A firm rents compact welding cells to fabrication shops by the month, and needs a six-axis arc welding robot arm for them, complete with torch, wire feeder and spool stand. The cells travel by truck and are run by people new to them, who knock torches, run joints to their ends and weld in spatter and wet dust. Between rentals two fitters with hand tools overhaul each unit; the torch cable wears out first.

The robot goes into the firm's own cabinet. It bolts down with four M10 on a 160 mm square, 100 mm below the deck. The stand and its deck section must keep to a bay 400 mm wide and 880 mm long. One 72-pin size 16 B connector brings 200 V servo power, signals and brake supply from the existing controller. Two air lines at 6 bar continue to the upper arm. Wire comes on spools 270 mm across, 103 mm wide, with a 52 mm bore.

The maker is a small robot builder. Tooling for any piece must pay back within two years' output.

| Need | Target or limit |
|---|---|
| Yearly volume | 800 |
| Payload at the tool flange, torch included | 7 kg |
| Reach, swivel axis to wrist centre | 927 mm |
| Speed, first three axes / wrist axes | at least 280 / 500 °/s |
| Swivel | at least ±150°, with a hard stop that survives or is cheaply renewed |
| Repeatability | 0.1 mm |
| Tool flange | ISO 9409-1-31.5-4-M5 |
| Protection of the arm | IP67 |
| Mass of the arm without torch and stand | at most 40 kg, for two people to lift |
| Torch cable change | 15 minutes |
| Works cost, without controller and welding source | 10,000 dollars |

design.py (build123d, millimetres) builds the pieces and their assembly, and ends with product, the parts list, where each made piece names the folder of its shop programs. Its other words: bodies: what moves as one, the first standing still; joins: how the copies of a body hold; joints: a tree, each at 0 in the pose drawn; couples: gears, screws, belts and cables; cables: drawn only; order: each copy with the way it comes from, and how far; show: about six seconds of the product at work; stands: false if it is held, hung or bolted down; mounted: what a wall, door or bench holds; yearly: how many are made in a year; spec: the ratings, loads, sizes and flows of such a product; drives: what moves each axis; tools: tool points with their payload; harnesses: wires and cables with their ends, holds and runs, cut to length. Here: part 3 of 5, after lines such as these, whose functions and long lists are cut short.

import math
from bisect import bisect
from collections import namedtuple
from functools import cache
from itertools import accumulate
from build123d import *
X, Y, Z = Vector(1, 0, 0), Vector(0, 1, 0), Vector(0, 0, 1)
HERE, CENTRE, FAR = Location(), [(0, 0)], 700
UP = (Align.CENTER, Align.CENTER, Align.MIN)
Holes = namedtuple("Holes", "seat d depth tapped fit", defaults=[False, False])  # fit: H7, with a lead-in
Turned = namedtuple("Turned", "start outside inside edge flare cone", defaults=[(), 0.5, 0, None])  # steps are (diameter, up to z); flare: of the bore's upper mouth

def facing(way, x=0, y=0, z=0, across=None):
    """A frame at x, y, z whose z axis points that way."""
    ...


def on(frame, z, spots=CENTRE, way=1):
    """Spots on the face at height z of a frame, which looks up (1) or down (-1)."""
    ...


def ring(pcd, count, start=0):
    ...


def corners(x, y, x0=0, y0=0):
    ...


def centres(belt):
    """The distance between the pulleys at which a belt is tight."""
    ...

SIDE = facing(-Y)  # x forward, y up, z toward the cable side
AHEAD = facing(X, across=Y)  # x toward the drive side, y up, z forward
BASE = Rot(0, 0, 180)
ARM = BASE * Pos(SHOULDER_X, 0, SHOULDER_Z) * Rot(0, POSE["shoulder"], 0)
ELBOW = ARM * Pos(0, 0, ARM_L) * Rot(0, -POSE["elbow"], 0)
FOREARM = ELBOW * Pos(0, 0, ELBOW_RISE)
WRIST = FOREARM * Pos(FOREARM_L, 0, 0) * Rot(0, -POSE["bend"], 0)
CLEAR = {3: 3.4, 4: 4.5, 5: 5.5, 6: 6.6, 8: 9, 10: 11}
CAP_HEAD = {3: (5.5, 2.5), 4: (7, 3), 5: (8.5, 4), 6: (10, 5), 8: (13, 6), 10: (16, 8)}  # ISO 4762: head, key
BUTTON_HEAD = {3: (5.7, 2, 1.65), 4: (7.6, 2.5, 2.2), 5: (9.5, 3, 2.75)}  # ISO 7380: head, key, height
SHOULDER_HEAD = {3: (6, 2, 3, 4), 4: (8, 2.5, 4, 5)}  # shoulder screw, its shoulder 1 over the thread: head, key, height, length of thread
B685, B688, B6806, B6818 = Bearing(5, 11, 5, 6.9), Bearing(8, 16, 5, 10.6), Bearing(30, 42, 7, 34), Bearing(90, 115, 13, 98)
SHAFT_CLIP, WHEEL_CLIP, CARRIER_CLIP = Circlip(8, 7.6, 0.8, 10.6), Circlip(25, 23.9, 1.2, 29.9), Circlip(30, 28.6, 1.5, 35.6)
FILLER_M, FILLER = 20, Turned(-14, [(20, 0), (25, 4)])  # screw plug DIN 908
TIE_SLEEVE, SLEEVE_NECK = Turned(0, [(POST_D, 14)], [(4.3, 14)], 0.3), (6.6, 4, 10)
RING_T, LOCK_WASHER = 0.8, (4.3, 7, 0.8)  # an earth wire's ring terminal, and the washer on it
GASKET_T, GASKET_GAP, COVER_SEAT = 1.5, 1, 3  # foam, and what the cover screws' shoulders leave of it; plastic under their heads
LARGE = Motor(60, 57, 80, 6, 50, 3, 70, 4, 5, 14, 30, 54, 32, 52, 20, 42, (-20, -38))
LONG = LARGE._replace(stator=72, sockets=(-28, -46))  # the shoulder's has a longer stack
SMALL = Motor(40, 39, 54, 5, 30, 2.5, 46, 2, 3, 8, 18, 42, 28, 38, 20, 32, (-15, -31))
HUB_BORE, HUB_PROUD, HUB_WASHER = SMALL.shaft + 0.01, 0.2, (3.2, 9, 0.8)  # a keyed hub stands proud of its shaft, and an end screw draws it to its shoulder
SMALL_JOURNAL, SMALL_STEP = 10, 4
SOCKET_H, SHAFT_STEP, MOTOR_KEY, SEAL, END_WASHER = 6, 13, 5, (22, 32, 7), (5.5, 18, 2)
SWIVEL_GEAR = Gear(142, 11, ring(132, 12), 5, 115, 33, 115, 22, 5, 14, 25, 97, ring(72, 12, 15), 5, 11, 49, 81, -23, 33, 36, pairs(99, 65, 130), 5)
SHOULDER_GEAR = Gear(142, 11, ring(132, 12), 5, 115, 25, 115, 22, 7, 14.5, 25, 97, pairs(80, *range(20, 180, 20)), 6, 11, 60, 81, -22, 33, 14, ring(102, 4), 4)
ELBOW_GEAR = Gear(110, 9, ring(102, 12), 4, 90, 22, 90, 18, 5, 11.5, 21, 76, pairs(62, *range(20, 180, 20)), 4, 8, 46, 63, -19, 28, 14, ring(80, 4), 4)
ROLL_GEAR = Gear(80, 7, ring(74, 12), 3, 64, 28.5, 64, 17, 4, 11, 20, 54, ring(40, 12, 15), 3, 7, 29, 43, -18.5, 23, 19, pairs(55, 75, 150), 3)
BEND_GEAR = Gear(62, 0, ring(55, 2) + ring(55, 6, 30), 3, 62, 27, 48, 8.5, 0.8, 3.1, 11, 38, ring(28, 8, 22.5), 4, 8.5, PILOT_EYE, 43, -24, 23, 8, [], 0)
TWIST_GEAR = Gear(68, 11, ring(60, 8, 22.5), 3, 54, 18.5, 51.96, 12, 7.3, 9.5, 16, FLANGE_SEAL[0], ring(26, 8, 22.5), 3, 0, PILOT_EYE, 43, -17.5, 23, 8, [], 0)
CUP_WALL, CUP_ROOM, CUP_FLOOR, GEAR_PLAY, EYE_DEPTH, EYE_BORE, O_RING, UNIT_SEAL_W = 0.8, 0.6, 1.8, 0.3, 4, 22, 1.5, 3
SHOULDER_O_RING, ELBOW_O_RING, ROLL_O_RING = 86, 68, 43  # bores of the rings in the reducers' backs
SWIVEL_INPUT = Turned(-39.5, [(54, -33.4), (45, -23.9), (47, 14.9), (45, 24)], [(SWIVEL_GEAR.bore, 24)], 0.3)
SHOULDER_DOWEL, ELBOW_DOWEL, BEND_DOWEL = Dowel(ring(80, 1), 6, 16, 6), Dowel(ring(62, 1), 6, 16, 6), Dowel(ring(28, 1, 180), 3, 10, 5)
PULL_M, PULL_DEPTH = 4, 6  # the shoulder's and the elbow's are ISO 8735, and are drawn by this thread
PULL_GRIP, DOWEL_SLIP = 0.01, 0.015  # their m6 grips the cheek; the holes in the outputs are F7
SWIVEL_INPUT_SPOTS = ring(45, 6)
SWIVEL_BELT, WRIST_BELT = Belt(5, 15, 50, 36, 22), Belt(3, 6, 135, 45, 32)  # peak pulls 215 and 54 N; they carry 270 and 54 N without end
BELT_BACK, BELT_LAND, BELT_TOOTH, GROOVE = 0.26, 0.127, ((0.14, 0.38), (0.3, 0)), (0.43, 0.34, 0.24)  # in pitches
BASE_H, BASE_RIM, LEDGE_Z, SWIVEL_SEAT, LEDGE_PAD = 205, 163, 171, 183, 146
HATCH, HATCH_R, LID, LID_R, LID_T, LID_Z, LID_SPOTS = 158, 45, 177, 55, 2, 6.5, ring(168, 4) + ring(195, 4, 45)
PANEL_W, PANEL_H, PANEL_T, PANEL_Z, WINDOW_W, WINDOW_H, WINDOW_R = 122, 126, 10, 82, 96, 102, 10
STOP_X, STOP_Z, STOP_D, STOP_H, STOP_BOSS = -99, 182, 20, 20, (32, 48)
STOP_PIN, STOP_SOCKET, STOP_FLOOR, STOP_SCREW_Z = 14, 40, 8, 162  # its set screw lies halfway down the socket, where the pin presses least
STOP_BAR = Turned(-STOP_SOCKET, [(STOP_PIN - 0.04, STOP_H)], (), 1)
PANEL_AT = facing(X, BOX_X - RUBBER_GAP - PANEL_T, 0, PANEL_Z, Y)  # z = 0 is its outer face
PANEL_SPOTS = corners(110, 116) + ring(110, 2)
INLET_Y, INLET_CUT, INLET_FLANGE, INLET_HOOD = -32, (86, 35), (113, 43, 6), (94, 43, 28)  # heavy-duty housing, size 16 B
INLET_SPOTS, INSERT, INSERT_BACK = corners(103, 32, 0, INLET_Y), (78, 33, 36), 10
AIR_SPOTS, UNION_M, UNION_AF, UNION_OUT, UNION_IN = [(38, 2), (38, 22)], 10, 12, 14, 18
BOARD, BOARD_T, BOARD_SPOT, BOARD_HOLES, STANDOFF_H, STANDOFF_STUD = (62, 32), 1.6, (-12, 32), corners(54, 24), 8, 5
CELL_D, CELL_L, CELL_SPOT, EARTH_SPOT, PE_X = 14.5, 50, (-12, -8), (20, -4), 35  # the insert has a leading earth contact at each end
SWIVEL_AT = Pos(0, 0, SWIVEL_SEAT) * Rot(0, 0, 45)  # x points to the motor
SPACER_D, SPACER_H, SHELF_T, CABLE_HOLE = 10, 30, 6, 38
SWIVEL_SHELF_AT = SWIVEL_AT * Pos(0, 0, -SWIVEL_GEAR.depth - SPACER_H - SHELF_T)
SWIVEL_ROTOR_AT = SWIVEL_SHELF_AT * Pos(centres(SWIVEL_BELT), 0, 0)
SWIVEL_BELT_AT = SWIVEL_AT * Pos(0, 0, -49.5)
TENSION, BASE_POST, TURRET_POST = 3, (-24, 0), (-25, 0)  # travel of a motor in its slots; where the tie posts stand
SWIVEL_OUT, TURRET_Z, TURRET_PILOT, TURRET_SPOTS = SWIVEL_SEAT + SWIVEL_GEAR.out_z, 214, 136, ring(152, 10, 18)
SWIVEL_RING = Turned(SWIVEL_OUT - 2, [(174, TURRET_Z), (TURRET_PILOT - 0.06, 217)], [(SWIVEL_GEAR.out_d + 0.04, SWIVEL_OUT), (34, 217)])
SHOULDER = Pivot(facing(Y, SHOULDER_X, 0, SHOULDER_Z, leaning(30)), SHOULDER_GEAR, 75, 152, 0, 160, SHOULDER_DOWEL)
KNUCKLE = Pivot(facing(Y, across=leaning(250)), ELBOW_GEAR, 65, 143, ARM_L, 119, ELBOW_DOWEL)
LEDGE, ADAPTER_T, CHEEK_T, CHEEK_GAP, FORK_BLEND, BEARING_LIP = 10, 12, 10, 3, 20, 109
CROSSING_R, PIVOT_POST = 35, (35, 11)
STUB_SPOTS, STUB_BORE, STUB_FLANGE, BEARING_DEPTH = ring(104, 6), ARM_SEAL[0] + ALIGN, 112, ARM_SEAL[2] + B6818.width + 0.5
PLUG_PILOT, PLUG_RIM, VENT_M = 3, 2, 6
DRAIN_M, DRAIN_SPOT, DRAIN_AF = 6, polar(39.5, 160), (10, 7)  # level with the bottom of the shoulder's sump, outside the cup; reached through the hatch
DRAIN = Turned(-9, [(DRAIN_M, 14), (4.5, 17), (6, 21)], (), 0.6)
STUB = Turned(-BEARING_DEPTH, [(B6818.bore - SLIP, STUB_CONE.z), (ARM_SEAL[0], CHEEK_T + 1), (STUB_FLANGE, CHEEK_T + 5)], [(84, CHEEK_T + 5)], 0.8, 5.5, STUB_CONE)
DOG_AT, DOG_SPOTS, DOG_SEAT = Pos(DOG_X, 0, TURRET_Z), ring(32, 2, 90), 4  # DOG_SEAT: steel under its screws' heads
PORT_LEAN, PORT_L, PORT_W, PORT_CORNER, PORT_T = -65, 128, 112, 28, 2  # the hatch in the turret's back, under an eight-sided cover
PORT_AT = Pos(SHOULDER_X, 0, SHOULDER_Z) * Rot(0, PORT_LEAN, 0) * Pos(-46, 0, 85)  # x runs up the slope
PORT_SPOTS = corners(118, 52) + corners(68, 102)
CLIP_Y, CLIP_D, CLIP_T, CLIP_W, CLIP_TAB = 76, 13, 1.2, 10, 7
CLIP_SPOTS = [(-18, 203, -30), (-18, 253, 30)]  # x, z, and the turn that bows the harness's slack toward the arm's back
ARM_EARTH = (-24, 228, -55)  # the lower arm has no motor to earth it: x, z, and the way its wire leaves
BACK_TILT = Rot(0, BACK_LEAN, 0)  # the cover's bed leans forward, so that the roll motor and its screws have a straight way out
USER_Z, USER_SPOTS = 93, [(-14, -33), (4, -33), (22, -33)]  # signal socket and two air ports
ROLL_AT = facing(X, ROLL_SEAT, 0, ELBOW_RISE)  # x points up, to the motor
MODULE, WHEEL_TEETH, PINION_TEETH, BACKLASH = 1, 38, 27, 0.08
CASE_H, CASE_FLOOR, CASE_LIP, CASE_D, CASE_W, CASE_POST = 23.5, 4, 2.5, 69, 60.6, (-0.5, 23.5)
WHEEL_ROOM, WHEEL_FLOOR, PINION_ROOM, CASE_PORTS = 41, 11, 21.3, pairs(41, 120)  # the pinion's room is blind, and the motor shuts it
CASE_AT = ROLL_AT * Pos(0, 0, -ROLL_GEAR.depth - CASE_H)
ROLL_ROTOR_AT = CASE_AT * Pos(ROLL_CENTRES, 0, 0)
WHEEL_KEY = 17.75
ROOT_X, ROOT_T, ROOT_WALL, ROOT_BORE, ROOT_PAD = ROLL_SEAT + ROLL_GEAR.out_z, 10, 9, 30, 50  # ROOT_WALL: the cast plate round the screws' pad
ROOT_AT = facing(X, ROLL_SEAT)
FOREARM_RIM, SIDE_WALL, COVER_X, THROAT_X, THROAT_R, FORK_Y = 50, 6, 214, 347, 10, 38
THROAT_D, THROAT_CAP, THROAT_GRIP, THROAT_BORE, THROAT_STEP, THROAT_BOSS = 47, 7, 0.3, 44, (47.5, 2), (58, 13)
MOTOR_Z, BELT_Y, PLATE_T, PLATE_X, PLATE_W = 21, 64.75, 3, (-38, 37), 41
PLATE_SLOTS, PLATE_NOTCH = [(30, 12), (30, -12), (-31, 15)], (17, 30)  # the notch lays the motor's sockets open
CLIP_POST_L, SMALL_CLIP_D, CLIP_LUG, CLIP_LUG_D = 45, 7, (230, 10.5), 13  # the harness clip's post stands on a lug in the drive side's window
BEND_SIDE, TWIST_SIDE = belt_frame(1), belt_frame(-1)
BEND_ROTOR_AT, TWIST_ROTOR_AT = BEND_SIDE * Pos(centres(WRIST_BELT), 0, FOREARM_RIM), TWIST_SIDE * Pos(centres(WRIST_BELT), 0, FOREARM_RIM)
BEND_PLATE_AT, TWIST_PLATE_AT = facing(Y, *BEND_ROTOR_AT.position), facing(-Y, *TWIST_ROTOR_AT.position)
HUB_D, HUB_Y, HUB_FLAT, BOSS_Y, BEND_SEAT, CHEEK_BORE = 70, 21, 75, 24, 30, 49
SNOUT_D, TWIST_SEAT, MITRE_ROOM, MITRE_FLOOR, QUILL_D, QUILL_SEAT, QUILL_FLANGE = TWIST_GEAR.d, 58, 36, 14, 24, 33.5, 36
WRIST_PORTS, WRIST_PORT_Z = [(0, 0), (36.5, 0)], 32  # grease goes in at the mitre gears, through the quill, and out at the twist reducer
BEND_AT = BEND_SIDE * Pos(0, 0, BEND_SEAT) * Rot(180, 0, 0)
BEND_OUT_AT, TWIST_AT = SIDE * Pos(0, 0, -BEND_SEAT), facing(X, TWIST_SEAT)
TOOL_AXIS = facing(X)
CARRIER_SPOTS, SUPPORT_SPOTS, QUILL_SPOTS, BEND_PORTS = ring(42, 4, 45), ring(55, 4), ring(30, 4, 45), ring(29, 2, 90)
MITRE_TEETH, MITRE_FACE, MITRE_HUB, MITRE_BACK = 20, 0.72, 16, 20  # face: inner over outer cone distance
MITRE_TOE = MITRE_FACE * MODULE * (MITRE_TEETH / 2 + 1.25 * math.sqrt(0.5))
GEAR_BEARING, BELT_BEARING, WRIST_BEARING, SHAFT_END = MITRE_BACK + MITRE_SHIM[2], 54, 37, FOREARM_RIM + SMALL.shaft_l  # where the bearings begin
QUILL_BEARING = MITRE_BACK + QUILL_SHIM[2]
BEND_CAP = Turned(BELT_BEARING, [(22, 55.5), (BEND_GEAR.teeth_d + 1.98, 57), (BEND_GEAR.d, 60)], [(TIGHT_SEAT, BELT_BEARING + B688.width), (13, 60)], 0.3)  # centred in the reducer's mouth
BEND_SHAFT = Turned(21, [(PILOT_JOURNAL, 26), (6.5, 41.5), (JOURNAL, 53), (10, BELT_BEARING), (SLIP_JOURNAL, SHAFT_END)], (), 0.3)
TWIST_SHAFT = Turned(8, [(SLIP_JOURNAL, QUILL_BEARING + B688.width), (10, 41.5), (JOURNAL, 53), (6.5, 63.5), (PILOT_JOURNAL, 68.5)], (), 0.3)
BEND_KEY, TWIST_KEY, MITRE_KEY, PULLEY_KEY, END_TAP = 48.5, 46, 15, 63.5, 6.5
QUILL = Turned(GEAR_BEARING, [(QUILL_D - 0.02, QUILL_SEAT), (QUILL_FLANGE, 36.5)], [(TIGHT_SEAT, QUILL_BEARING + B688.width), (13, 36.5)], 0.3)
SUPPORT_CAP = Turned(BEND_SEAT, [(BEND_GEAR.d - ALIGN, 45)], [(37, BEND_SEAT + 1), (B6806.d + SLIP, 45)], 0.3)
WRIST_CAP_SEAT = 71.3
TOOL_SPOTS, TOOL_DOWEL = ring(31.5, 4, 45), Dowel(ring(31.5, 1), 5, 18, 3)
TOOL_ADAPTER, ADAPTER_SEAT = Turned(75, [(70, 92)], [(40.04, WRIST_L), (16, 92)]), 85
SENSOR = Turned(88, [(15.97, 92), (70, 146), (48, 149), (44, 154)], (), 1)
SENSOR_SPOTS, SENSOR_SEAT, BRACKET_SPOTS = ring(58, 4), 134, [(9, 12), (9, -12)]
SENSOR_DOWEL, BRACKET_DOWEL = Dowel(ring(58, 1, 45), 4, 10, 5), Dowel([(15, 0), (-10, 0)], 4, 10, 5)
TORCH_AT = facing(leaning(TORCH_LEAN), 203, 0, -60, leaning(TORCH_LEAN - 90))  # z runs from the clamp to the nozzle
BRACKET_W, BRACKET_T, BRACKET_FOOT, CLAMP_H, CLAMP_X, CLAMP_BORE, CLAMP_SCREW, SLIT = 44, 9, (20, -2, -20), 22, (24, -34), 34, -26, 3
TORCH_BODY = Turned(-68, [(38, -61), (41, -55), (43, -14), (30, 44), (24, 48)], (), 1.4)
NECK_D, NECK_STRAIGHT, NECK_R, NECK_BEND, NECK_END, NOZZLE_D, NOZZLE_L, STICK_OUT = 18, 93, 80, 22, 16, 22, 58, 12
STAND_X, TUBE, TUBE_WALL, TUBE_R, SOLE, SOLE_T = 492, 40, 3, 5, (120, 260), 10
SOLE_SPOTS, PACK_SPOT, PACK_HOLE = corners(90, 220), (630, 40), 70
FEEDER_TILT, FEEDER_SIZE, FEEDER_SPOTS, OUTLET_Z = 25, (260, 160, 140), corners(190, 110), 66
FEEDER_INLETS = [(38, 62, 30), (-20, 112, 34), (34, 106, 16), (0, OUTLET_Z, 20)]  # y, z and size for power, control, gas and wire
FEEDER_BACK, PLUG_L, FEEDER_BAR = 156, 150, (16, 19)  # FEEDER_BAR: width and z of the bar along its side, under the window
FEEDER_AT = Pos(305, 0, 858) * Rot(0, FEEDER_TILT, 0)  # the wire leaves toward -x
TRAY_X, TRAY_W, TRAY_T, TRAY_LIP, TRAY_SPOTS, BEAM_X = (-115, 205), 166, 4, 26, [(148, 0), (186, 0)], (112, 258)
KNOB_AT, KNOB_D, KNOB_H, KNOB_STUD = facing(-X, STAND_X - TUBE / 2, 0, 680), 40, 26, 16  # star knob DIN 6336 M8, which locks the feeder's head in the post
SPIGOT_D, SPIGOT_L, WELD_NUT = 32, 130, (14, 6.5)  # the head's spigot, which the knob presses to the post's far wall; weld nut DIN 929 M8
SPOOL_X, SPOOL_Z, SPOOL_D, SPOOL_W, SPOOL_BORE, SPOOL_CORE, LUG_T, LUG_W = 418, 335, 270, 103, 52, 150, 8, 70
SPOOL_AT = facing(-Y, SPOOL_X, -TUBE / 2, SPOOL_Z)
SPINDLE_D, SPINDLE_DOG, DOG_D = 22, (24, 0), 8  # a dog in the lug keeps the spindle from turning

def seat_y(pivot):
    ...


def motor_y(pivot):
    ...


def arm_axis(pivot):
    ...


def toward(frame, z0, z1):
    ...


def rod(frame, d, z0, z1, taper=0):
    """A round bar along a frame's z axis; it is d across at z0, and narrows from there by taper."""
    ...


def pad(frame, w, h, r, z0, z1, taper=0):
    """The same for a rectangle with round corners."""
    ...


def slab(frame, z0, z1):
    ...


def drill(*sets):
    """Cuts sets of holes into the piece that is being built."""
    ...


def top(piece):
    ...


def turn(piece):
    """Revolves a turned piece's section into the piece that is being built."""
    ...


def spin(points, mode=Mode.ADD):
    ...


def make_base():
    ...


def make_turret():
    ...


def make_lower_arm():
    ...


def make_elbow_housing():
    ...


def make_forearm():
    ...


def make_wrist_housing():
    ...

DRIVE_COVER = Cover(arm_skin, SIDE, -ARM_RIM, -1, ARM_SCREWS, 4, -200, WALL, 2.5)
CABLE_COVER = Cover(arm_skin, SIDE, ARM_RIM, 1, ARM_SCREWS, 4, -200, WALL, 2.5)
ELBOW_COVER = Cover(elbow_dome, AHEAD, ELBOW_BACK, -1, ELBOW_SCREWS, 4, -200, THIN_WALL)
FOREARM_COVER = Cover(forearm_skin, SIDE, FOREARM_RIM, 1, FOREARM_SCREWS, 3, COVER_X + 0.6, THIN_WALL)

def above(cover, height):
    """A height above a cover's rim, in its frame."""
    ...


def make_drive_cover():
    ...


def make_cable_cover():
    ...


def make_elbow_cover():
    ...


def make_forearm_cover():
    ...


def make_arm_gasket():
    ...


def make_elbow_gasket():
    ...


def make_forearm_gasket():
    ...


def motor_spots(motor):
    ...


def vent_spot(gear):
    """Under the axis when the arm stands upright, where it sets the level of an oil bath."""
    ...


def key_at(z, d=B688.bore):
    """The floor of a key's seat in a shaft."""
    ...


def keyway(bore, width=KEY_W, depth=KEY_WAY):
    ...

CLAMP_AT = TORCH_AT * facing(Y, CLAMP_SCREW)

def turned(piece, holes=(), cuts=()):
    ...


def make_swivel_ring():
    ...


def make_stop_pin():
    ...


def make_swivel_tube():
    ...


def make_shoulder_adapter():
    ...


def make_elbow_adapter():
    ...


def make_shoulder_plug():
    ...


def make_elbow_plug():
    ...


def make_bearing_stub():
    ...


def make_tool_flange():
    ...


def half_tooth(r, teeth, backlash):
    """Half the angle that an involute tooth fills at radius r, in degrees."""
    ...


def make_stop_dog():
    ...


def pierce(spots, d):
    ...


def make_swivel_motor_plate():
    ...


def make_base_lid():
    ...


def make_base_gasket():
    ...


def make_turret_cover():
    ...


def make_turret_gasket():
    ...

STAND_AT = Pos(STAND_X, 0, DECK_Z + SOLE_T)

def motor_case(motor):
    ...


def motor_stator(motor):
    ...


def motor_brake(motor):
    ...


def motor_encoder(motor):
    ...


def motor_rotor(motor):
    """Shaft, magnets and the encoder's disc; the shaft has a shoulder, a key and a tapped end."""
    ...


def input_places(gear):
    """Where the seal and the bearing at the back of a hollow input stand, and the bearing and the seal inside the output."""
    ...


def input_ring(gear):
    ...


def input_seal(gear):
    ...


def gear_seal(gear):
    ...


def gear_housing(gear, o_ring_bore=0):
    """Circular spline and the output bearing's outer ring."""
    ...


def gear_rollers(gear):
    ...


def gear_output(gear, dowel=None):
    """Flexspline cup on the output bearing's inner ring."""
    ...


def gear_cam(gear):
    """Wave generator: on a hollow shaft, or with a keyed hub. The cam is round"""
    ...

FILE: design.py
# ---------------------------------------------------------------- bought: belts, pulleys, mitre gears
def belt_lie(belt):
    """Both pitch radii, the slope of the straight runs, and their length."""
    r1, r2 = (n * belt.pitch / math.tau for n in (belt.driven, belt.driver))
    slope = math.asin((r1 - r2) / centres(belt))
    return r1, r2, slope, centres(belt) * math.cos(slope)


def belt_point(belt, s, h):
    """The point s along the loop from the top of the driven pulley, and h outside the pitch line."""
    (r1, r2, a, run), c = belt_lie(belt), centres(belt)
    wrap = r2 * (math.pi - 2 * a)
    if s < run:
        return (r1 + h) * math.sin(a) + s * math.cos(a), (r1 + h) * math.cos(a) - s * math.sin(a)
    if s < run + wrap:
        t = math.pi / 2 - a - (s - run) / r2
        return c + (r2 + h) * math.cos(t), (r2 + h) * math.sin(t)
    s -= run + wrap
    if s < run:
        return c + (r2 + h) * math.sin(a) - s * math.cos(a), -(r2 + h) * math.cos(a) - s * math.sin(a)
    t = a - math.pi / 2 - (s - run) / r1
    return (r1 + h) * math.cos(t), (r1 + h) * math.sin(t)


def toothed_belt(belt):
    (r1, r2, a, run), p = belt_lie(belt), belt.pitch
    tooth = [(-u, h) for u, h in BELT_TOOTH[::-1]] + list(BELT_TOOTH)
    (x1, y1), (x2, y2) = (belt_point(belt, s, BELT_BACK * p) for s in (0, run))
    with BuildPart() as part:
        with BuildLine() as back:
            Line((x1, y1), (x2, y2))
            ThreePointArc((x2, y2), (centres(belt) + r2 + BELT_BACK * p, 0), (x2, -y2))
            Line((x2, -y2), (x1, -y1))
            ThreePointArc((x1, -y1), (-r1 - BELT_BACK * p, 0), (x1, y1))
        teeth = Wire.make_polygon([belt_point(belt, (k + 0.5 + u) * p, -(BELT_LAND + h) * p) for k in range(belt.teeth) for u, h in tooth])
        extrude(Face(back.wire(), [teeth]).moved(Pos(0, 0, -belt.width / 2)), belt.width, Z)
    return part.part


def pulley(belt, driver, flanges=()):
    """The toothed rim, centred on z = 0, with its grooves where the belt's teeth lie, and a flange on each side named."""
    (r1, r2, a, run), p, face = belt_lie(belt), belt.pitch, belt.width + 1
    r, teeth = (r2, belt.driver) if driver else (r1, belt.driven)
    phase = math.degrees(math.pi / 2 - a - (p / 2 - run * driver) / r)
    tip, (depth, mouth, root) = r - BELT_LAND * p, (v * p for v in GROOVE)
    with BuildPart() as part:
        with BuildSketch(Plane.XY.offset(-face / 2)):
            Circle(tip)
            with PolarLocations(tip, teeth, phase):
                Polygon((0.3, mouth + 0.06), (-depth, root), (-depth, -root), (0.3, -mouth - 0.06), align=None, mode=Mode.SUBTRACT)
        extrude(amount=face)
        if flanges:
            add([rod(HERE, 2 * r + p, side * face / 2, side * (face / 2 + p / 4)) for side in flanges])
    return part.part


PULLEY_SEAT, PULLEY_FACE = SWIVEL_SEAT + SWIVEL_INPUT.start - SWIVEL_BELT_AT.position.Z, (SWIVEL_BELT.width + 1) / 2


def wrist_pulley(driver):
    """Its keyed hub reaches to the motor shaft's shoulder, or to the bearing's inner ring."""
    hub, seat = (15, FOREARM_RIM + SMALL_STEP) if driver else (12.4, BELT_BEARING + B688.width)
    with BuildPart() as part:
        add(pulley(WRIST_BELT, driver, () if driver else (1, -1)))
        add([rod(HERE, hub, seat + 0.3 - BELT_Y, 0), rod(HERE, B688.land, seat - BELT_Y, 0)])
        add([rod(HERE, HUB_BORE, -FAR, FAR), keyway(HUB_BORE), rod(HERE, 11, SHAFT_END + HUB_PROUD - BELT_Y, FAR)], mode=Mode.SUBTRACT)
        if not driver:  # windows to the grease ports
            add([rod(Pos(*spot), 7, -FAR, FAR) for spot in BEND_PORTS], mode=Mode.SUBTRACT)
    return part.part


def swivel_motor_pulley():
    """Flanged only below, so that it rises into the belt's loop; the driven pulley guides the belt's upper edge."""
    flange = SWIVEL_ROTOR_AT.position.Z - SWIVEL_BELT_AT.position.Z
    with BuildPart() as part:
        add(pulley(SWIVEL_BELT, True, [-1]))
        add(rod(HERE, 26, 0, flange + LARGE.shaft_l + GEAR_PLAY))
        add([rod(HERE, LARGE.shaft, -FAR, FAR), keyway(LARGE.shaft, MOTOR_KEY, 2.3)], mode=Mode.SUBTRACT)
        add(rod(HERE, SEAL[0] + 1.5, flange + SHAFT_STEP, -FAR), mode=Mode.SUBTRACT)  # seats on the shaft's shoulder
    return part.part


def swivel_pulley():
    with BuildPart() as part:
        add(pulley(SWIVEL_BELT, False))
        add(rod(HERE, 62, PULLEY_FACE, PULLEY_SEAT + 3))
        drill(Holes(on(HERE, FAR), 54.04, FAR - PULLEY_SEAT), Holes(on(HERE, PULLEY_SEAT), SWIVEL_GEAR.bore, FAR), Holes(on(HERE, PULLEY_SEAT, SWIVEL_INPUT_SPOTS), CLEAR[4], FAR))
    return part.part


def mitre_gear():
    """Straight bevel gear for a right angle; the apex of its cones is the origin."""
    r, slant, spur = MODULE * MITRE_TEETH / 2, math.sqrt(0.5), MITRE_TEETH * math.sqrt(2)
    flank = [(h, math.radians(half_tooth(spur / 2 + h, spur, 0.14)) * (spur / 2 + h)) for h in (-1.6, -0.6, 0.2, 0.95)]
    heel = [Vector(r + h * slant, w, r - h * slant) for h, w in flank + [(h, -w) for h, w in flank[::-1]]]
    tooth = Solid.make_loft([Wire.make_polygon([p * f for p in heel]) for f in (0.99, MITRE_FACE + 0.01)], True)
    root_r, root_z = r - 1.25 * slant, r + 1.25 * slant
    with BuildPart() as part:
        spin([(HUB_BORE / 2, MITRE_TOE), (root_r * MITRE_FACE, MITRE_TOE), (root_r, root_z), (MITRE_HUB / 2, root_z + 1.4),
              (MITRE_HUB / 2, MITRE_BACK), (HUB_BORE / 2, MITRE_BACK)])
        with PolarLocations(0, MITRE_TEETH):
            add(tooth)
        add(keyway(HUB_BORE), mode=Mode.SUBTRACT)
    return part.part


# ---------------------------------------------------------------- bought: bearings, seals, fasteners, electrics
def washer(bore, d, t, edge=0.2):
    return turned(Turned(0, [(d, t)], [(bore, t)], edge))


def ball_track(bearing, play=0):
    r = bearing.width / 5
    return Solid.make_torus(bearing.land / 2 + 0.55 * r, r + play, Plane.XY.offset(bearing.width / 2))


@cache
def inner_ring(bearing):
    with BuildPart() as part:
        add(washer(bearing.bore, bearing.land, bearing.width))
        add(ball_track(bearing, 0.02), mode=Mode.SUBTRACT)
    return part.part


@cache
def outer_ring(bearing):
    with BuildPart() as part:
        add([washer(bearing.land + 0.1, bearing.d, bearing.width), ball_track(bearing)])
    return part.part


def lip_seal(bore, d, width):
    """Its open side looks up."""
    section = [(1, 0), (6, 0), (6, 7), (4.5, 7), (4.5, 1.5), (2, 1.5), (2, 6), (0, 6), (0, 4.5)]  # in sixths of its height and sevenths of its width
    with BuildPart() as part:
        spin([(bore / 2 + r * (d - bore) / 12, z * width / 7) for r, z in section])
    return part.part


def circlip(clip):
    bore, d = sorted((clip.groove, clip.d))
    return turned(Turned(0, [(d, clip.t)], [(bore, clip.t)], 0.05), cuts=[pad(Pos(-d / 2, 0), d, clip.shaft / 6, 0, 0, clip.t)])


def pin(d, length):
    return turned(Turned(0, [(d, length)], (), d / 10))


def pull_tap(dowel):
    return Holes(on(HERE, dowel.length), PULL_M, PULL_DEPTH, True)


def pull_dowel(dowel):
    return turned(Turned(0, [(dowel.d + PULL_GRIP, dowel.length)]), [pull_tap(dowel)])


def drain_nipple():
    """A hose is pushed over its barb, and half a turn of the small hexagon opens it. Drawn shut and as one"""
    with BuildPart() as part:
        turn(DRAIN)
        hexagon(DRAIN_AF[0], 0, 7)
        hexagon(DRAIN_AF[1], 8, 13)
        add(rod(HERE, 3, top(DRAIN), 4), mode=Mode.SUBTRACT)
    return part.part


def filler_plug():
    with BuildPart() as part:
        turn(FILLER)
        hexagon(10, top(FILLER), -3, Mode.SUBTRACT)
    return part.part


def o_ring(bore):
    with BuildPart() as part:
        Torus((bore + O_RING) / 2, O_RING / 2)
    return part.part


def hexagon(af, z0, z1, mode=Mode.ADD):
    with BuildSketch(toward(HERE, z0, z1)) as sketch:
        RegularPolygon(af / 2, 6, major_radius=False)
    extrude(sketch.sketch, abs(z1 - z0), mode=mode)


@cache
def screw(size):
    """A socket screw by its standard and size; the shank points down from the face that bears."""
    standard, thread = size.split(" M")
    m, length = map(int, thread.split("x"))
    with BuildPart() as part:
        shank = [(0, -length), (0.38 * m, -length), (m / 2, 0.12 * m - length), (m / 2, 0)]
        if standard == "ISO4762":
            (d, key), height = CAP_HEAD[m], m
            spin([*shank, (d / 2, 0), (d / 2, 0.9 * m), (0.45 * d, m), (0, m)])
        elif standard == "ISO7380":
            d, key, height = BUTTON_HEAD[m]
            spin([*shank, (d / 2, 0), (d / 2, 0.2 * height), (0.4 * d, 0.7 * height), (0.25 * d, height), (0, height)])
        elif standard == "SHOULDER":  # length is the shoulder's
            d, key, height, tip = SHOULDER_HEAD[m]
            spin([*((r, z - tip) for r, z in shank[:3]), (m / 2, -length), (m / 2 + 0.5, -length), (m / 2 + 0.5, 0), (d / 2, 0), (d / 2, 0.9 * height), (0.45 * d, height), (0, height)])
        else:
            key, height = m / 2, 0
            spin([*shank, (0, 0)])
        hexagon(key, height, height - 0.45 * m, Mode.SUBTRACT)
    return part.part


@cache
def standoff(m, af, height, stud):
    with BuildPart() as part:
        hexagon(af, 0, height)
        add(rod(HERE, m, 0, -stud))
        add(rod(HERE, m, height, height - 2 * m), mode=Mode.SUBTRACT)
    return part.part


def clip_eye(d):
    """The middle of a P-clip's loop, seen from its screw; the bundle runs along y."""
    return Pos(d / 2 + CLIP_TAB, 0, d / 2 + CLIP_T)


@cache
def p_clip(d):
    with BuildPart() as part:
        with BuildSketch(Plane.XZ):
            Polygon(*corners(d / 2 + CLIP_TAB + 5, 2, (d / 2 + CLIP_TAB - 5) / 2, 1), align=None)
            with Locations((clip_eye(d).position.X, clip_eye(d).position.Z)):
                Circle(d / 2 + CLIP_T)
                Circle(d / 2, mode=Mode.SUBTRACT)
        extrude(amount=CLIP_W / 2, both=True)
        drill(Holes(on(HERE, 2), CLEAR[4], 2))
    return part.part


def bulkhead(bore):
    """An air union or a signal socket that passes through a wall; its long hexagon stands clear of a spot face."""
    with BuildPart() as part:
        turn(Turned(-UNION_IN, [(UNION_M - 2, 3 - UNION_IN), (UNION_M, 1), (UNION_M - 1, UNION_OUT)], [(bore, UNION_OUT)], 0.3))
        hexagon(UNION_AF, 0, UNION_OUT - 2)
    return part.part


def throat_plug():
    return turned(Turned(-THROAT_CAP, [(THROAT_D + THROAT_GRIP, 0)], (), 0.6), cuts=[rod(HERE, THROAT_D - 5, -2, -FAR)])


def tube_cap():
    with BuildPart() as part:
        add([pad(HERE, TUBE, TUBE, TUBE_R, 0, 5, 5), pad(HERE, TUBE - 2 * TUBE_WALL, TUBE - 2 * TUBE_WALL, TUBE_R - TUBE_WALL, 0, -11)])
        add(pad(HERE, 29, 29, 2, 2, -11), mode=Mode.SUBTRACT)
    return part.part


def weld_nut():
    with BuildPart() as part:
        hexagon(WELD_NUT[0], 0, WELD_NUT[1])
        add(rod(HERE, 8, 0, WELD_NUT[1]), mode=Mode.SUBTRACT)
    return part.part


def star_knob():
    with BuildPart() as part:
        turn(Turned(-KNOB_STUD, [(8, 0), (18, KNOB_H / 2), (KNOB_D, KNOB_H)], (), 1))
        add([rod(Pos(*spot), 14, 0, KNOB_H) for spot in ring(KNOB_D + 7, 7)], mode=Mode.SUBTRACT)
    return part.part


def inlet_housing():
    (w, h, t), (hood_w, hood_h, height) = INLET_FLANGE, INLET_HOOD
    with BuildPart() as part:
        add([pad(HERE, w, h, 4, 0, -t), pad(HERE, hood_w, hood_h, 5, -t, -height)])
        add([rod(facing(Y, x, 0, -height / 2), 6, -hood_h / 2 - 4, hood_h / 2 + 4) for x in (-30, 30)])  # pins for the hood's levers
        add(pad(HERE, *INSERT[:2], 2, 0, -height), mode=Mode.SUBTRACT)
        drill(Holes(on(Pos(0, -INLET_Y), 0, INLET_SPOTS), CLEAR[4], t))
    return part.part


def inlet_insert():
    with BuildPart() as part:
        add(pad(HERE, *INSERT[:2], 2, INSERT_BACK, INSERT_BACK - INSERT[2]))
        with Locations((0, 0, INSERT_BACK - INSERT[2])):
            with GridLocations(5.5, 4.6, 12, 6):
                Box(2, 2, 8, mode=Mode.SUBTRACT)
    return part.part


# ---------------------------------------------------------------- bought: welding equipment
SENSOR_TAPS = [Holes(on(HERE, top(SENSOR), BRACKET_SPOTS), 5, 9)]
FEEDER_TAPS, HUB_TAPS = [Holes(on(HERE, 0, FEEDER_SPOTS, -1), 6, 14)], [Holes(on(HERE, LUG_T, way=-1), 10, 25)]
BRAKE_Z, BRAKE_DISC, SPOOL_FROM, SPOOL_NUT = LUG_T + 4, (30, 60, 1.5), LUG_T + 10, 14  # the hub's brake drags with 0.6 N m, 6 N on the wire
HUB_END, BRAKE_SPRING = SPOOL_FROM + SPOOL_W + SPOOL_NUT + 2, (23, 29, 14)


def collision_sensor():
    with BuildPart() as part:
        turn(SENSOR)
        spin(corners(1.6, 1, 35, 104), Mode.SUBTRACT)  # joint of its housing
        drill(Holes(on(HERE, FAR, SENSOR_SPOTS), 8, FAR - SENSOR_SEAT), Holes(on(HERE, SENSOR_SEAT, SENSOR_SPOTS), CLEAR[4], FAR), *SENSOR_TAPS)
        drill(*(Holes(on(HERE, z, dowel.spots, side), dowel.d, dowel.deep + 0.5) for dowel, z, side in ((SENSOR_DOWEL, top(TOOL_ADAPTER), -1), (BRACKET_DOWEL, top(SENSOR), 1))))
    return part.part


def torch_body():
    return turned(TORCH_BODY._replace(inside=[(6, top(TORCH_BODY))]))


def torch_neck():
    with BuildPart() as part:
        with BuildLine(Plane.XZ) as path:
            straight = Line((0, top(TORCH_BODY)), (0, NECK_STRAIGHT))
            bend = JernArc(straight @ 1, straight % 1, NECK_R, -NECK_BEND)
            Line(bend @ 1, bend @ 1 + (bend % 1) * NECK_END)
        with BuildSketch(Plane.XY.offset(top(TORCH_BODY))):
            Circle(NECK_D / 2)
            pierce(CENTRE, 6)
        sweep(path=path.line)
    return part.part


def gas_nozzle():
    with BuildPart() as part:
        spin([(6, 0), (NOZZLE_D / 2, 0), (NOZZLE_D / 2, NOZZLE_L - 22), (8, NOZZLE_L), (6.5, NOZZLE_L), (9, NOZZLE_L - 22), (9, 14), (6, 14)])
    return part.part


def contact_tip():
    return turned(Turned(0, [(12, 28), (8, NOZZLE_L + 1)], [(6, 24), (1.2, NOZZLE_L + 1)], 0.4), cuts=[rod(facing(X, 0, 0, 20), 2.5, -7, 7)])


def feeder_window(inset):
    """The eight-sided window over the drive rolls."""
    with BuildSketch(Plane.XZ.offset(FEEDER_SIZE[1] / 2 - 6)) as sketch:
        with Locations((0, OUTLET_Z)):
            Rectangle(138 - 2 * inset, 118 - 2 * inset)
        chamfer(sketch.vertices(), 30 - inset * 0.6)
    return sketch.sketch


def feeder_case():
    length, width, height = FEEDER_SIZE
    with BuildPart() as part:
        add(pad(AHEAD * Pos(0, height / 2), width - 12, height, 20, 44 - length / 2, length / 2 - 44))
        add([pad(AHEAD * Pos(0, height / 2 + 3), width, height + 6, 22, side * (length / 2 - 44), side * length / 2) for side in (1, -1)])  # end frames
        chamfer(part.edges().group_by(Axis.X)[0] + part.edges().group_by(Axis.X)[-1], 8)
        extrude(feeder_window(10), -26, mode=Mode.SUBTRACT)
        add(pad(SIDE * Pos(0, FEEDER_BAR[1]), length - 92, FEEDER_BAR[0], 3, width / 2 - 18, width / 2 - 1))
        add([pad(SIDE * Pos(side * (length / 2 - x), height / 2), 5, 70, 2, width / 2 - 3, width) for side in (1, -1) for x in (18, 30)], mode=Mode.SUBTRACT)
        add([rod(AHEAD * Pos(0, OUTLET_Z), 62, -length / 2, -length / 2 - 14), *(rod(AHEAD * Pos(y, z), d, length / 2, FEEDER_BACK) for y, z, d in FEEDER_INLETS)])
        drill(*FEEDER_TAPS)
    return part.part


def feeder_frame():
    with BuildPart() as part:
        extrude(feeder_window(0), 5)
        extrude(feeder_window(10), 5, mode=Mode.SUBTRACT)
        add(slab(HERE, OUTLET_Z - 24, -FAR), mode=Mode.SUBTRACT)
    return part.part


def feed_rolls():
    with BuildPart() as part:
        add(pad(HERE, 90, 78, 18, 0, 2))
        with Locations(*corners(46, 38)):
            add(turned(Turned(2, [(37, 14), (14, 20)], (), 1)))
    return part.part


def torch_plug():
    with BuildPart() as part:
        spin([(0, 0), (29, 0), (29, 34), (24, 40), (23, 90), (18, PLUG_L), (0, PLUG_L)])
    return part.part


def spool_spindle():
    with BuildPart() as part:
        turn(Turned(LUG_T, [(64, BRAKE_Z), (SPINDLE_D - 0.2, HUB_END)]))
        add(rod(Pos(*SPINDLE_DOG), DOG_D, LUG_T, 1))
        drill(*HUB_TAPS)
    return part.part


def spool_hub():
    """Turns on the spindle, pressed against the brake disc by the spring under the knob; its pin drives the spool by a spoke."""
    with BuildPart() as part:
        turn(Turned(BRAKE_Z + BRAKE_DISC[2], [(100, SPOOL_FROM), (SPOOL_BORE - 0.5, SPOOL_FROM + SPOOL_W - 2), (50, HUB_END - 1)],
                    [(SPINDLE_D, HUB_END - BRAKE_SPRING[2]), (BRAKE_SPRING[1] + 2, HUB_END - 1)]))
        add(rod(Rot(0, 0, 20) * Pos(44, 7.2), 10, SPOOL_FROM, SPOOL_FROM + 14))
    return part.part


def brake_knob():
    with BuildPart() as part:
        add([rod(HERE, 30, 0, 12), pad(Rot(0, 0, 50), 44, 13, 6, 12, 30, 3)])
    return part.part


def spool_nut():
    return turned(Turned(0, [(74, SPOOL_NUT)], [(50, SPOOL_NUT)], 1), cuts=[rod(Pos(*spot), 14, 3, FAR) for spot in ring(80, 8)])


def spool():
    with BuildPart() as part:
        turn(Turned(0, [(SPOOL_D, 5), (SPOOL_CORE + 8, SPOOL_W - 5), (SPOOL_D, SPOOL_W)], [(SPOOL_CORE, SPOOL_W)], 1))
        drill(Holes(on(HERE, SPOOL_W, ring(216, 2)), 8, 5))
        turn(Turned(0, [(64, SPOOL_W)], [(SPOOL_BORE, SPOOL_W)]))
        with Locations((0, 0, 2)):
            with PolarLocations(53, 6, 20):
                Box(48, 4, SPOOL_W - 4, align=UP)
    return part.part


# ---------------------------------------------------------------- where things stand
FLIP = Rot(180, 0, 0)
PIVOTS = [(BASE, SHOULDER), (ELBOW, KNUCKLE)]

GEAR_AT = {"Swivel": BASE * SWIVEL_AT, "Shoulder": BASE * SHOULDER.axis * Pos(0, 0, seat_y(SHOULDER)), "Elbow": ELBOW * KNUCKLE.axis * Pos(0, 0, seat_y(KNUCKLE)),
           "Roll": ELBOW * ROLL_AT, "Bend": FOREARM * BEND_AT, "Twist": WRIST * TWIST_AT}
ADAPTERS_AT = [link * pivot.axis * Pos(0, 0, motor_y(pivot)) for link, pivot in PIVOTS]
LARGE_ROTORS, LONG_MOTOR = [BASE * SWIVEL_ROTOR_AT, ADAPTERS_AT[1]], ADAPTERS_AT[0] * Rot(0, 0, -90)
LARGE_MOTORS = [at * Rot(0, 0, turn_by) for at, turn_by in zip(LARGE_ROTORS, (90, -90))]
SMALL_ROTORS = [ELBOW * ROLL_ROTOR_AT, FOREARM * BEND_ROTOR_AT, FOREARM * TWIST_ROTOR_AT]
PLATES_AT = [FOREARM * BEND_PLATE_AT, FOREARM * TWIST_PLATE_AT]
SMALL_MOTORS = [SMALL_ROTORS[0] * Rot(0, 0, -90), *(at * Rot(0, 0, 180) for at in PLATES_AT)]
STUBS_AT = [ARM * arm_axis(pivot) * Pos(0, 0, -pivot.half) * FLIP for _, pivot in PIVOTS]
PLUGS_AT = [ARM * arm_axis(pivot) * Pos(0, 0, pivot.half + 1) for _, pivot in PIVOTS]
BEND_AXLE, TWIST_AXLE, CROSS_AXLE = FOREARM * BEND_SIDE, WRIST * TOOL_AXIS, FOREARM * TWIST_SIDE
MESH = Plane(CROSS_AXLE).x_dir.get_signed_angle(Plane(WRIST).x_dir, Plane(CROSS_AXLE).z_dir) % (360 / MITRE_TEETH) + 180 / MITRE_TEETH
TWIST_INPUT = TWIST_AXLE * Rot(0, 0, MESH)  # turned so that the mitre gears mesh
SHAFT_BEARINGS = [axle * Pos(0, 0, z) for axle, z in ((BEND_AXLE, BELT_BEARING), (TWIST_AXLE, QUILL_BEARING), (CROSS_AXLE, GEAR_BEARING), (CROSS_AXLE, BELT_BEARING))]
# Each key: its shaft, the body that turns with it, and its seat
KEYS = [("Bend shaft-1", "bend input", BEND_AXLE * key_at(BEND_KEY)), ("Twist shaft-1", "twist input", TWIST_INPUT * key_at(TWIST_KEY)),
        ("Bend shaft-1", "bend input", BEND_AXLE * key_at(PULLEY_KEY)), ("Twist shaft-1", "twist input", TWIST_INPUT * key_at(MITRE_KEY)),
        ("Cross shaft-1", "cross shaft", CROSS_AXLE * key_at(MITRE_KEY)), ("Cross shaft-1", "cross shaft", CROSS_AXLE * key_at(PULLEY_KEY)),
        ("Roll wave generator-1", "roll input", ELBOW * CASE_AT * key_at(WHEEL_KEY, WHEEL_CLIP.shaft))]
# Each hub that an end screw holds: its body, and the face under its washer
MOTOR_END, PULLEY_END, MITRE_END = Pos(0, 0, SMALL.shaft_l + HUB_PROUD), Pos(0, 0, SHAFT_END + HUB_PROUD), Pos(0, 0, MITRE_TOE) * FLIP
HUBS = {"roll pinion": ("roll rotor", SMALL_ROTORS[0] * MOTOR_END), "bend motor pulley": ("bend rotor", SMALL_ROTORS[1] * MOTOR_END),
        "twist motor pulley": ("twist rotor", SMALL_ROTORS[2] * MOTOR_END), "bend pulley": ("bend input", BEND_AXLE * PULLEY_END),
        "twist pulley": ("cross shaft", CROSS_AXLE * PULLEY_END), "cross mitre": ("cross shaft", CROSS_AXLE * MITRE_END), "twist mitre": ("twist input", TWIST_INPUT * MITRE_END)}
MOUNT_PINS = [TWIST_AXLE * Pos(*spot, z - dowel.deep) for dowel, z in ((SENSOR_DOWEL, top(TOOL_ADAPTER)), (BRACKET_DOWEL, top(SENSOR))) for spot in dowel.spots]
PILOT_BEARINGS = [BEND_AXLE * Pos(0, 0, BEND_SHAFT.start), TWIST_AXLE * Pos(0, 0, top(TWIST_SHAFT) - B685.width)]
POSTS_AT = [BASE * SWIVEL_SHELF_AT * Pos(*BASE_POST) * FLIP, ADAPTERS_AT[1] * Pos(*PIVOT_POST) * FLIP, ELBOW * CASE_AT * Pos(*CASE_POST) * FLIP]
TIE_SLEEVE_AT = ADAPTERS_AT[0] * Pos(*PIVOT_POST, -CLIP_POST_L) * FLIP
TALL_POST_AT = BASE * Pos(*TURRET_POST, top(SWIVEL_RING))
FOREARM_CLIP = FOREARM * SIDE * Pos(*CLIP_LUG[:2], SIDE_WALL - FOREARM_RIM + CLIP_POST_L) * Rot(0, 0, -90)
CLIPS_AT = [ARM * SIDE * Pos(x, z, CLIP_Y) * Rot(0, 0, angle) for x, z, angle in CLIP_SPOTS]
PANEL, TORCH = BASE * PANEL_AT, WRIST * TORCH_AT
EARTHS_AT = [PANEL * Pos(*EARTH_SPOT, PANEL_T) * Rot(0, 0, 180), ARM * SIDE * Pos(*ARM_EARTH[:2], CLIP_Y) * Rot(0, 0, ARM_EARTH[2])]
CELL_CLIP = PANEL * Pos(*CELL_SPOT, PANEL_T) * Rot(0, 0, 90)
CELL_AT = CELL_CLIP * clip_eye(CELL_D) * facing(Y)
UNIONS_AT = [*(PANEL * Pos(*spot) * FLIP for spot in AIR_SPOTS), *(ELBOW * Pos(*spot, USER_Z) for spot in USER_SPOTS[1:])]
USER_AT = ELBOW * Pos(*USER_SPOTS[0], USER_Z)
OUTLET_AT = FEEDER_AT * facing(-X, -FEEDER_SIZE[0] / 2 - 14, 0, OUTLET_Z)
BEAM_ENDS = [FEEDER_AT * facing(X * side, x, 0, -TRAY_T - TUBE / 2) for side, x in zip((-1, 1), BEAM_X)]
SQUEEZE, O_RING_RISE = (GASKET_T - GASKET_GAP) / 2, 0.57  # gaskets and O-rings are drawn at their free thickness


def dowel_at(dowel):
    """A dowel's lower end, seen from the face of a reducer's output."""
    return Pos(*dowel.spots[0], -dowel.deep)


def cover_seat(link, cover):
    return on(link * cover.frame, above(cover, COVER_SEAT), cover.screws, cover.way)


def gasket_at(link, cover):
    return link * cover.frame * Pos(0, 0, cover.rim + cover.way * GASKET_GAP / 2 - GASKET_T / 2)


# Cap screws are class 12.9. All threads get a sealing thread locker, and the machined joint faces a liquid gasket
# Each ring of screws: size, the body that carries it, and the face under its heads
SCREWS = {
    "swivel output": ("ISO4762 M5x16", "turret", on(BASE, top(SWIVEL_RING), SWIVEL_GEAR.out_spots)),
    "turret": ("ISO4762 M5x16", "turret", on(BASE, SWIVEL_RING.start, TURRET_SPOTS, -1)),
    "stop dog": ("ISO4762 M6x14", "turret", on(BASE * DOG_AT, -DOG_SEAT, DOG_SPOTS, -1)),
    "stop pin": ("ISO4026 M4x4", "base", on(BASE * AHEAD, STOP_X - STOP_BAR.outside[0][0] / 2 - 4, [(0, STOP_SCREW_Z)], -1)),
    "swivel reducer": ("ISO4762 M5x20", "base", on(GEAR_AT["Swivel"], LEDGE_Z - SWIVEL_SEAT, SWIVEL_GEAR.spots, -1)),
    "swivel pulley": ("ISO4762 M4x22", "swivel input", on(BASE * SWIVEL_BELT_AT, -PULLEY_FACE, SWIVEL_INPUT_SPOTS, -1)),
    "swivel motor": ("ISO4762 M5x12", "base", on(LARGE_MOTORS[0], -LARGE.flange, motor_spots(LARGE), -1)),
    "swivel motor pulley": ("ISO7380 M5x12", "swivel rotor", on(LARGE_ROTORS[0], LARGE.shaft_l + GEAR_PLAY + END_WASHER[2])),
    "swivel motor plate": ("ISO4762 M5x45", "base", on(BASE * SWIVEL_SHELF_AT, 0, SWIVEL_GEAR.back, -1)),
    "base lid": ("SHOULDER M3x3", "base", on(BASE, LID_Z - GASKET_GAP - LID_T, LID_SPOTS, -1)),
    "connector plate": ("ISO4762 M4x16", "base", on(PANEL, 0, PANEL_SPOTS, -1)),
    "inlet": ("ISO4762 M4x10", "base", on(PANEL, -INLET_FLANGE[2], INLET_SPOTS, -1)),
    "board": ("ISO4762 M3x6", "base", on(PANEL * Pos(*BOARD_SPOT), PANEL_T + STANDOFF_H + BOARD_T, BOARD_HOLES)),
    "cell clip": ("ISO7380 M4x6", "base", on(CELL_CLIP, 2)),
    "earth": ("ISO7380 M4x6", "base", on(EARTHS_AT[0], RING_T + LOCK_WASHER[2])),
    "arm earth": ("ISO7380 M4x8", "lower arm", on(EARTHS_AT[1], RING_T + LOCK_WASHER[2])),
    "turret cover": ("SHOULDER M3x3", "turret", on(BASE * PORT_AT, GASKET_GAP + PORT_T, PORT_SPOTS)),
    "shoulder reducer": ("ISO4762 M5x20", "turret", on(GEAR_AT["Shoulder"], SHOULDER_GEAR.flange, SHOULDER_GEAR.spots)),
    "shoulder output": ("ISO4762 M6x20", "lower arm", on(PLUGS_AT[0], CHEEK_T, SHOULDER_GEAR.out_spots)),
    "elbow reducer": ("ISO4762 M4x16", "elbow", on(GEAR_AT["Elbow"], ELBOW_GEAR.flange, ELBOW_GEAR.spots)),
    "elbow output": ("ISO4762 M4x16", "lower arm", on(PLUGS_AT[1], CHEEK_T, ELBOW_GEAR.out_spots)),
    **{f"{axis} {job}": screws for k, (axis, housing) in enumerate((("shoulder", "turret"), ("elbow", "elbow"))) for job, screws in {
        "adapter": ("ISO4762 M4x20", housing, on(ADAPTERS_AT[k], 0, PIVOTS[k][1].gear.back, -1)),
        "motor": ("ISO4762 M5x12", housing, on(ADAPTERS_AT[k], -LARGE.flange, motor_spots(LARGE), -1)),
        "cam": ("ISO4762 M5x12", f"{axis} rotor", on(ADAPTERS_AT[k], LARGE.shaft_l + GEAR_PLAY + END_WASHER[2])),
        "stub": ("ISO7380 M4x12", "lower arm", on(STUBS_AT[k], top(STUB), STUB_SPOTS)),
        "vent": ("ISO4762 M6x8", "lower arm", on(PLUGS_AT[k], CHEEK_T + PLUG_RIM, vent_spot(PIVOTS[k][1].gear)))}.items()},
    "tie sleeve": ("ISO4762 M4x20", "turret", on(TIE_SLEEVE_AT, top(TIE_SLEEVE))),
    "clips": ("ISO7380 M4x8", "lower arm", on(ARM * SIDE, CLIP_Y + 2, CLIP_SPOTS)),
    "drive cover": ("SHOULDER M4x4", "lower arm", cover_seat(ARM, DRIVE_COVER)),
    "cable cover": ("SHOULDER M4x4", "lower arm", cover_seat(ARM, CABLE_COVER)),
    "elbow cover": ("SHOULDER M4x4", "elbow", cover_seat(ELBOW * BACK_TILT, ELBOW_COVER)),
    "roll reducer": ("ISO4762 M3x12", "elbow", on(GEAR_AT["Roll"], ROLL_GEAR.flange, ROLL_GEAR.spots)),
    "roll grease": ("ISO7380 M4x6", "elbow", on(ELBOW * CASE_AT, 0, CASE_PORTS, -1)),
    **{job: ("ISO7380 M3x6", carrier, on(frame, HUB_WASHER[2])) for job, (carrier, frame) in HUBS.items()},
    "roll motor": ("ISO4762 M3x10", "elbow", on(SMALL_MOTORS[0], -SMALL.flange, motor_spots(SMALL), -1)),
    "roll gear case": ("ISO4762 M3x30", "elbow", on(ELBOW * CASE_AT, 0, ROLL_GEAR.back, -1)),
    "roll output": ("ISO4762 M3x16", "forearm", on(FOREARM * ROOT_AT, ROLL_GEAR.out_z + ROOT_T, ROLL_GEAR.out_spots)),
    **{f"{axis} {job}": screws for k, axis in enumerate(("bend", "twist")) for job, screws in {
        "motor": ("ISO4762 M3x8", "forearm", on(SMALL_MOTORS[k + 1], -SMALL.flange, motor_spots(SMALL), -1)),
        "motor plate": ("ISO4762 M3x8", "forearm", on(PLATES_AT[k], PLATE_T, PLATE_SLOTS)),
        "cover": ("SHOULDER M3x4", "forearm", cover_seat(FOREARM * (HERE if k else FLIP), FOREARM_COVER))}.items()},
    "forearm clip": ("ISO7380 M4x8", "forearm", on(FOREARM_CLIP, 2)),
    "bend reducer": ("ISO4762 M3x35", "forearm", on(BEND_AXLE, top(BEND_CAP), BEND_GEAR.spots)),
    "bend output": ("ISO4762 M4x12", "wrist", on(WRIST * BEND_OUT_AT, BEND_SEAT - MITRE_FLOOR, BEND_GEAR.out_spots)),
    "bend grease": ("ISO4026 M4x4", "forearm", on(BEND_AXLE, top(BEND_CAP), BEND_PORTS)),
    "wrist grease": ("ISO7380 M4x6", "wrist", on(WRIST, WRIST_PORT_Z, WRIST_PORTS)),
    "quill": ("ISO4762 M3x8", "wrist", on(TWIST_AXLE, top(QUILL), QUILL_SPOTS)),
    "carrier": ("ISO4762 M3x10", "wrist", on(WRIST * SIDE, HUB_Y + 5, CARRIER_SPOTS)),
    "support cap": ("ISO4762 M3x20", "forearm", on(CROSS_AXLE, top(SUPPORT_CAP), SUPPORT_SPOTS)),
    "twist reducer": ("ISO4762 M3x20", "wrist", on(TWIST_AXLE, WRIST_CAP_SEAT, TWIST_GEAR.spots)),
    "tool flange": ("ISO4762 M3x12", "flange", on(GEAR_AT["Twist"], TWIST_GEAR.rim + TWIST_GEAR.cup, TWIST_GEAR.out_spots, -1)),
    "tool adapter": ("ISO4762 M5x12", "flange", on(TWIST_AXLE, ADAPTER_SEAT, TOOL_SPOTS)),
    "sensor": ("ISO4762 M4x50", "flange", on(TWIST_AXLE, SENSOR_SEAT, SENSOR_SPOTS)),
    "bracket": ("ISO4762 M5x16", "flange", on(TWIST_AXLE, top(SENSOR) + BRACKET_T, BRACKET_SPOTS)),
    "clamp": ("ISO4762 M5x40", "flange", on(WRIST * CLAMP_AT, BRACKET_W / 2)),
    "stand": ("ISO4762 M8x25", "base", on(STAND_AT, 0, SOLE_SPOTS)),
    "tray": ("ISO4762 M8x16", "base", on(FEEDER_AT, 0, TRAY_SPOTS)),
    "feeder": ("ISO4762 M6x16", "base", on(FEEDER_AT, -TRAY_T, FEEDER_SPOTS, -1)),
    "spool hub": ("ISO4762 M10x30", "base", on(SPOOL_AT, 0, way=-1)),
}


def screws(size):
    return [Plane(point, z_dir=seat.out).location * screw(size) for kind, _, seat in SCREWS.values() if kind == size for point in seat.points]


def each(frames, piece, shift=HERE):
    return [frame * shift * piece for frame in frames]


if __name__ == "__main__":
    assembly = Compound(children=[
        BASE * make_base(),  # Base-1
        BASE * make_turret(),  # Turret-1
        ARM * make_lower_arm(),  # Lower arm-1
        ELBOW * make_elbow_housing(),  # Elbow housing-1
        FOREARM * make_forearm(),  # Forearm-1
        WRIST * make_wrist_housing(),  # Wrist housing-1
        TWIST_AXLE * make_tool_flange(),  # Tool flange-1
        ARM * make_drive_cover(),  # Drive cover-1
        ARM * make_cable_cover(),  # Cable cover-1
        ELBOW * BACK_TILT * make_elbow_cover(),  # Elbow cover-1
        *each([FOREARM * FLIP, FOREARM], make_forearm_cover()),  # Forearm cover
        *each([gasket_at(ARM, DRIVE_COVER), gasket_at(ARM, CABLE_COVER)], make_arm_gasket()),  # Arm gasket
        gasket_at(ELBOW * BACK_TILT, ELBOW_COVER) * make_elbow_gasket(),  # Elbow gasket-1
        *each([FOREARM * FLIP, FOREARM], make_forearm_gasket(), gasket_at(HERE, FOREARM_COVER)),  # Forearm gasket
        BASE * PORT_AT * Pos(0, 0, GASKET_GAP) * make_turret_cover(),  # Turret cover-1
        BASE * PORT_AT * Pos(0, 0, -SQUEEZE) * make_turret_gasket(),  # Turret gasket-1
        BASE * Pos(0, 0, LID_Z - GASKET_GAP - LID_T) * make_base_lid(),  # Base lid-1
        BASE * Pos(0, 0, LID_Z - GASKET_GAP - SQUEEZE) * make_base_gasket(),  # Base gasket-1
        FOREARM * AHEAD * Pos(0, 0, THROAT_X - THROAT_STEP[1]) * throat_plug(),  # Throat plug-1
        BASE * DOG_AT * make_stop_dog(),  # Stop dog-1
        BASE * Pos(STOP_X, 0, STOP_Z) * make_stop_pin(),  # Stop pin-1
        BASE * Pos(STOP_X, 0, STOP_Z) * washer(STOP_PIN - 0.4, STOP_D, STOP_H),  # Stop buffer-1

        *each(LARGE_MOTORS, motor_case(LARGE)),  # Large motor case
        *each(LARGE_MOTORS, motor_stator(LARGE)),  # Large motor stator
        *each(LARGE_ROTORS, motor_rotor(LARGE)),  # Large motor rotor
        *each(LARGE_MOTORS, motor_brake(LARGE)),  # Large motor brake
        *each(LARGE_MOTORS, motor_encoder(LARGE)),  # Large motor encoder
        LONG_MOTOR * motor_case(LONG),  # Long motor case-1
        LONG_MOTOR * motor_stator(LONG),  # Long motor stator-1
        ADAPTERS_AT[0] * motor_rotor(LONG),  # Long motor rotor-1
        LONG_MOTOR * motor_brake(LONG),  # Long motor brake-1
        LONG_MOTOR * motor_encoder(LONG),  # Long motor encoder-1
        *each(SMALL_MOTORS, motor_case(SMALL)),  # Small motor case
        *each(SMALL_MOTORS, motor_stator(SMALL)),  # Small motor stator
        *each(SMALL_ROTORS, motor_rotor(SMALL)),  # Small motor rotor
        *each(SMALL_MOTORS, motor_brake(SMALL)),  # Small motor brake
        *each(SMALL_MOTORS, motor_encoder(SMALL)),  # Small motor encoder

        GEAR_AT["Swivel"] * gear_housing(SWIVEL_GEAR),  # Swivel circular spline-1
        GEAR_AT["Swivel"] * gear_rollers(SWIVEL_GEAR),  # Swivel crossed rollers-1
        GEAR_AT["Swivel"] * gear_seal(SWIVEL_GEAR),  # Swivel output seal-1
        BASE * Pos(0, 0, SWIVEL_SEAT) * gear_output(SWIVEL_GEAR),  # Swivel flexspline-1
        GEAR_AT["Swivel"] * gear_cam(SWIVEL_GEAR),  # Swivel wave generator-1
        GEAR_AT["Swivel"] * input_places(SWIVEL_GEAR)[0] * input_seal(SWIVEL_GEAR),  # Swivel input seal-1
        GEAR_AT["Swivel"] * input_places(SWIVEL_GEAR)[1] * input_ring(SWIVEL_GEAR),  # Swivel input bearing-1
        GEAR_AT["Swivel"] * input_places(SWIVEL_GEAR)[2] * input_ring(SWIVEL_GEAR),  # Swivel front bearing-1
        GEAR_AT["Swivel"] * input_places(SWIVEL_GEAR)[3] * input_seal(SWIVEL_GEAR),  # Swivel front seal-1
        BASE * make_swivel_ring(),  # Swivel ring-1
        BASE * make_swivel_tube(),  # Swivel tube-1
        BASE * SWIVEL_SHELF_AT * make_swivel_motor_plate(),  # Swivel motor plate-1
        *each([BASE * SWIVEL_SHELF_AT * Pos(*spot, SHELF_T) for spot in SWIVEL_GEAR.back], washer(5.3, SPACER_D, SPACER_H)),  # Spacer
        BASE * SWIVEL_BELT_AT * swivel_pulley(),  # Swivel pulley-1
        BASE * SWIVEL_BELT_AT * Pos(centres(SWIVEL_BELT), 0) * swivel_motor_pulley(),  # Swivel motor pulley-1
        BASE * SWIVEL_BELT_AT * toothed_belt(SWIVEL_BELT),  # Swivel belt-1

        GEAR_AT["Shoulder"] * gear_housing(SHOULDER_GEAR, SHOULDER_O_RING),  # Shoulder circular spline-1
        GEAR_AT["Shoulder"] * gear_rollers(SHOULDER_GEAR),  # Shoulder crossed rollers-1
        GEAR_AT["Shoulder"] * gear_seal(SHOULDER_GEAR),  # Shoulder output seal-1
        PLUGS_AT[0] * Pos(0, 0, -SHOULDER_GEAR.out_z) * gear_output(SHOULDER_GEAR, SHOULDER_DOWEL),  # Shoulder flexspline-1
        GEAR_AT["Shoulder"] * gear_cam(SHOULDER_GEAR),  # Shoulder wave generator-1
        ADAPTERS_AT[0] * make_shoulder_adapter(),  # Shoulder adapter-1
        ADAPTERS_AT[0] * Pos(0, 0, ADAPTER_T + O_RING_RISE) * o_ring(SHOULDER_O_RING),  # Shoulder O-ring-1
        ADAPTERS_AT[0] * Pos(*DRAIN_SPOT) * FLIP * drain_nipple(),  # Drain nipple-1
        PLUGS_AT[0] * make_shoulder_plug(),  # Shoulder plug-1
        PLUGS_AT[0] * dowel_at(SHOULDER_DOWEL) * pull_dowel(SHOULDER_DOWEL),  # Shoulder dowel-1
        GEAR_AT["Elbow"] * gear_housing(ELBOW_GEAR, ELBOW_O_RING),  # Elbow circular spline-1
        GEAR_AT["Elbow"] * gear_rollers(ELBOW_GEAR),  # Elbow crossed rollers-1
        GEAR_AT["Elbow"] * gear_seal(ELBOW_GEAR),  # Elbow output seal-1
        PLUGS_AT[1] * Pos(0, 0, -ELBOW_GEAR.out_z) * gear_output(ELBOW_GEAR, ELBOW_DOWEL),  # Elbow flexspline-1
        GEAR_AT["Elbow"] * gear_cam(ELBOW_GEAR),  # Elbow wave generator-1
        ADAPTERS_AT[1] * make_elbow_adapter(),  # Elbow adapter-1
        ADAPTERS_AT[1] * Pos(0, 0, ADAPTER_T + O_RING_RISE) * o_ring(ELBOW_O_RING),  # Elbow O-ring-1
        PLUGS_AT[1] * make_elbow_plug(),  # Elbow plug-1
        PLUGS_AT[1] * dowel_at(ELBOW_DOWEL) * pull_dowel(ELBOW_DOWEL),  # Elbow dowel-1
        *each(ADAPTERS_AT, lip_seal(*SEAL), Pos(0, 0, 4)),  # Lip seal
        *each([*ADAPTERS_AT, LARGE_ROTORS[0]], washer(*END_WASHER), Pos(0, 0, LARGE.shaft_l + GEAR_PLAY)),  # End washer
        *each(STUBS_AT, make_bearing_stub()),  # Bearing stub
        *each(STUBS_AT, inner_ring(B6818), Pos(0, 0, STUB.start)),  # Arm bearing inner
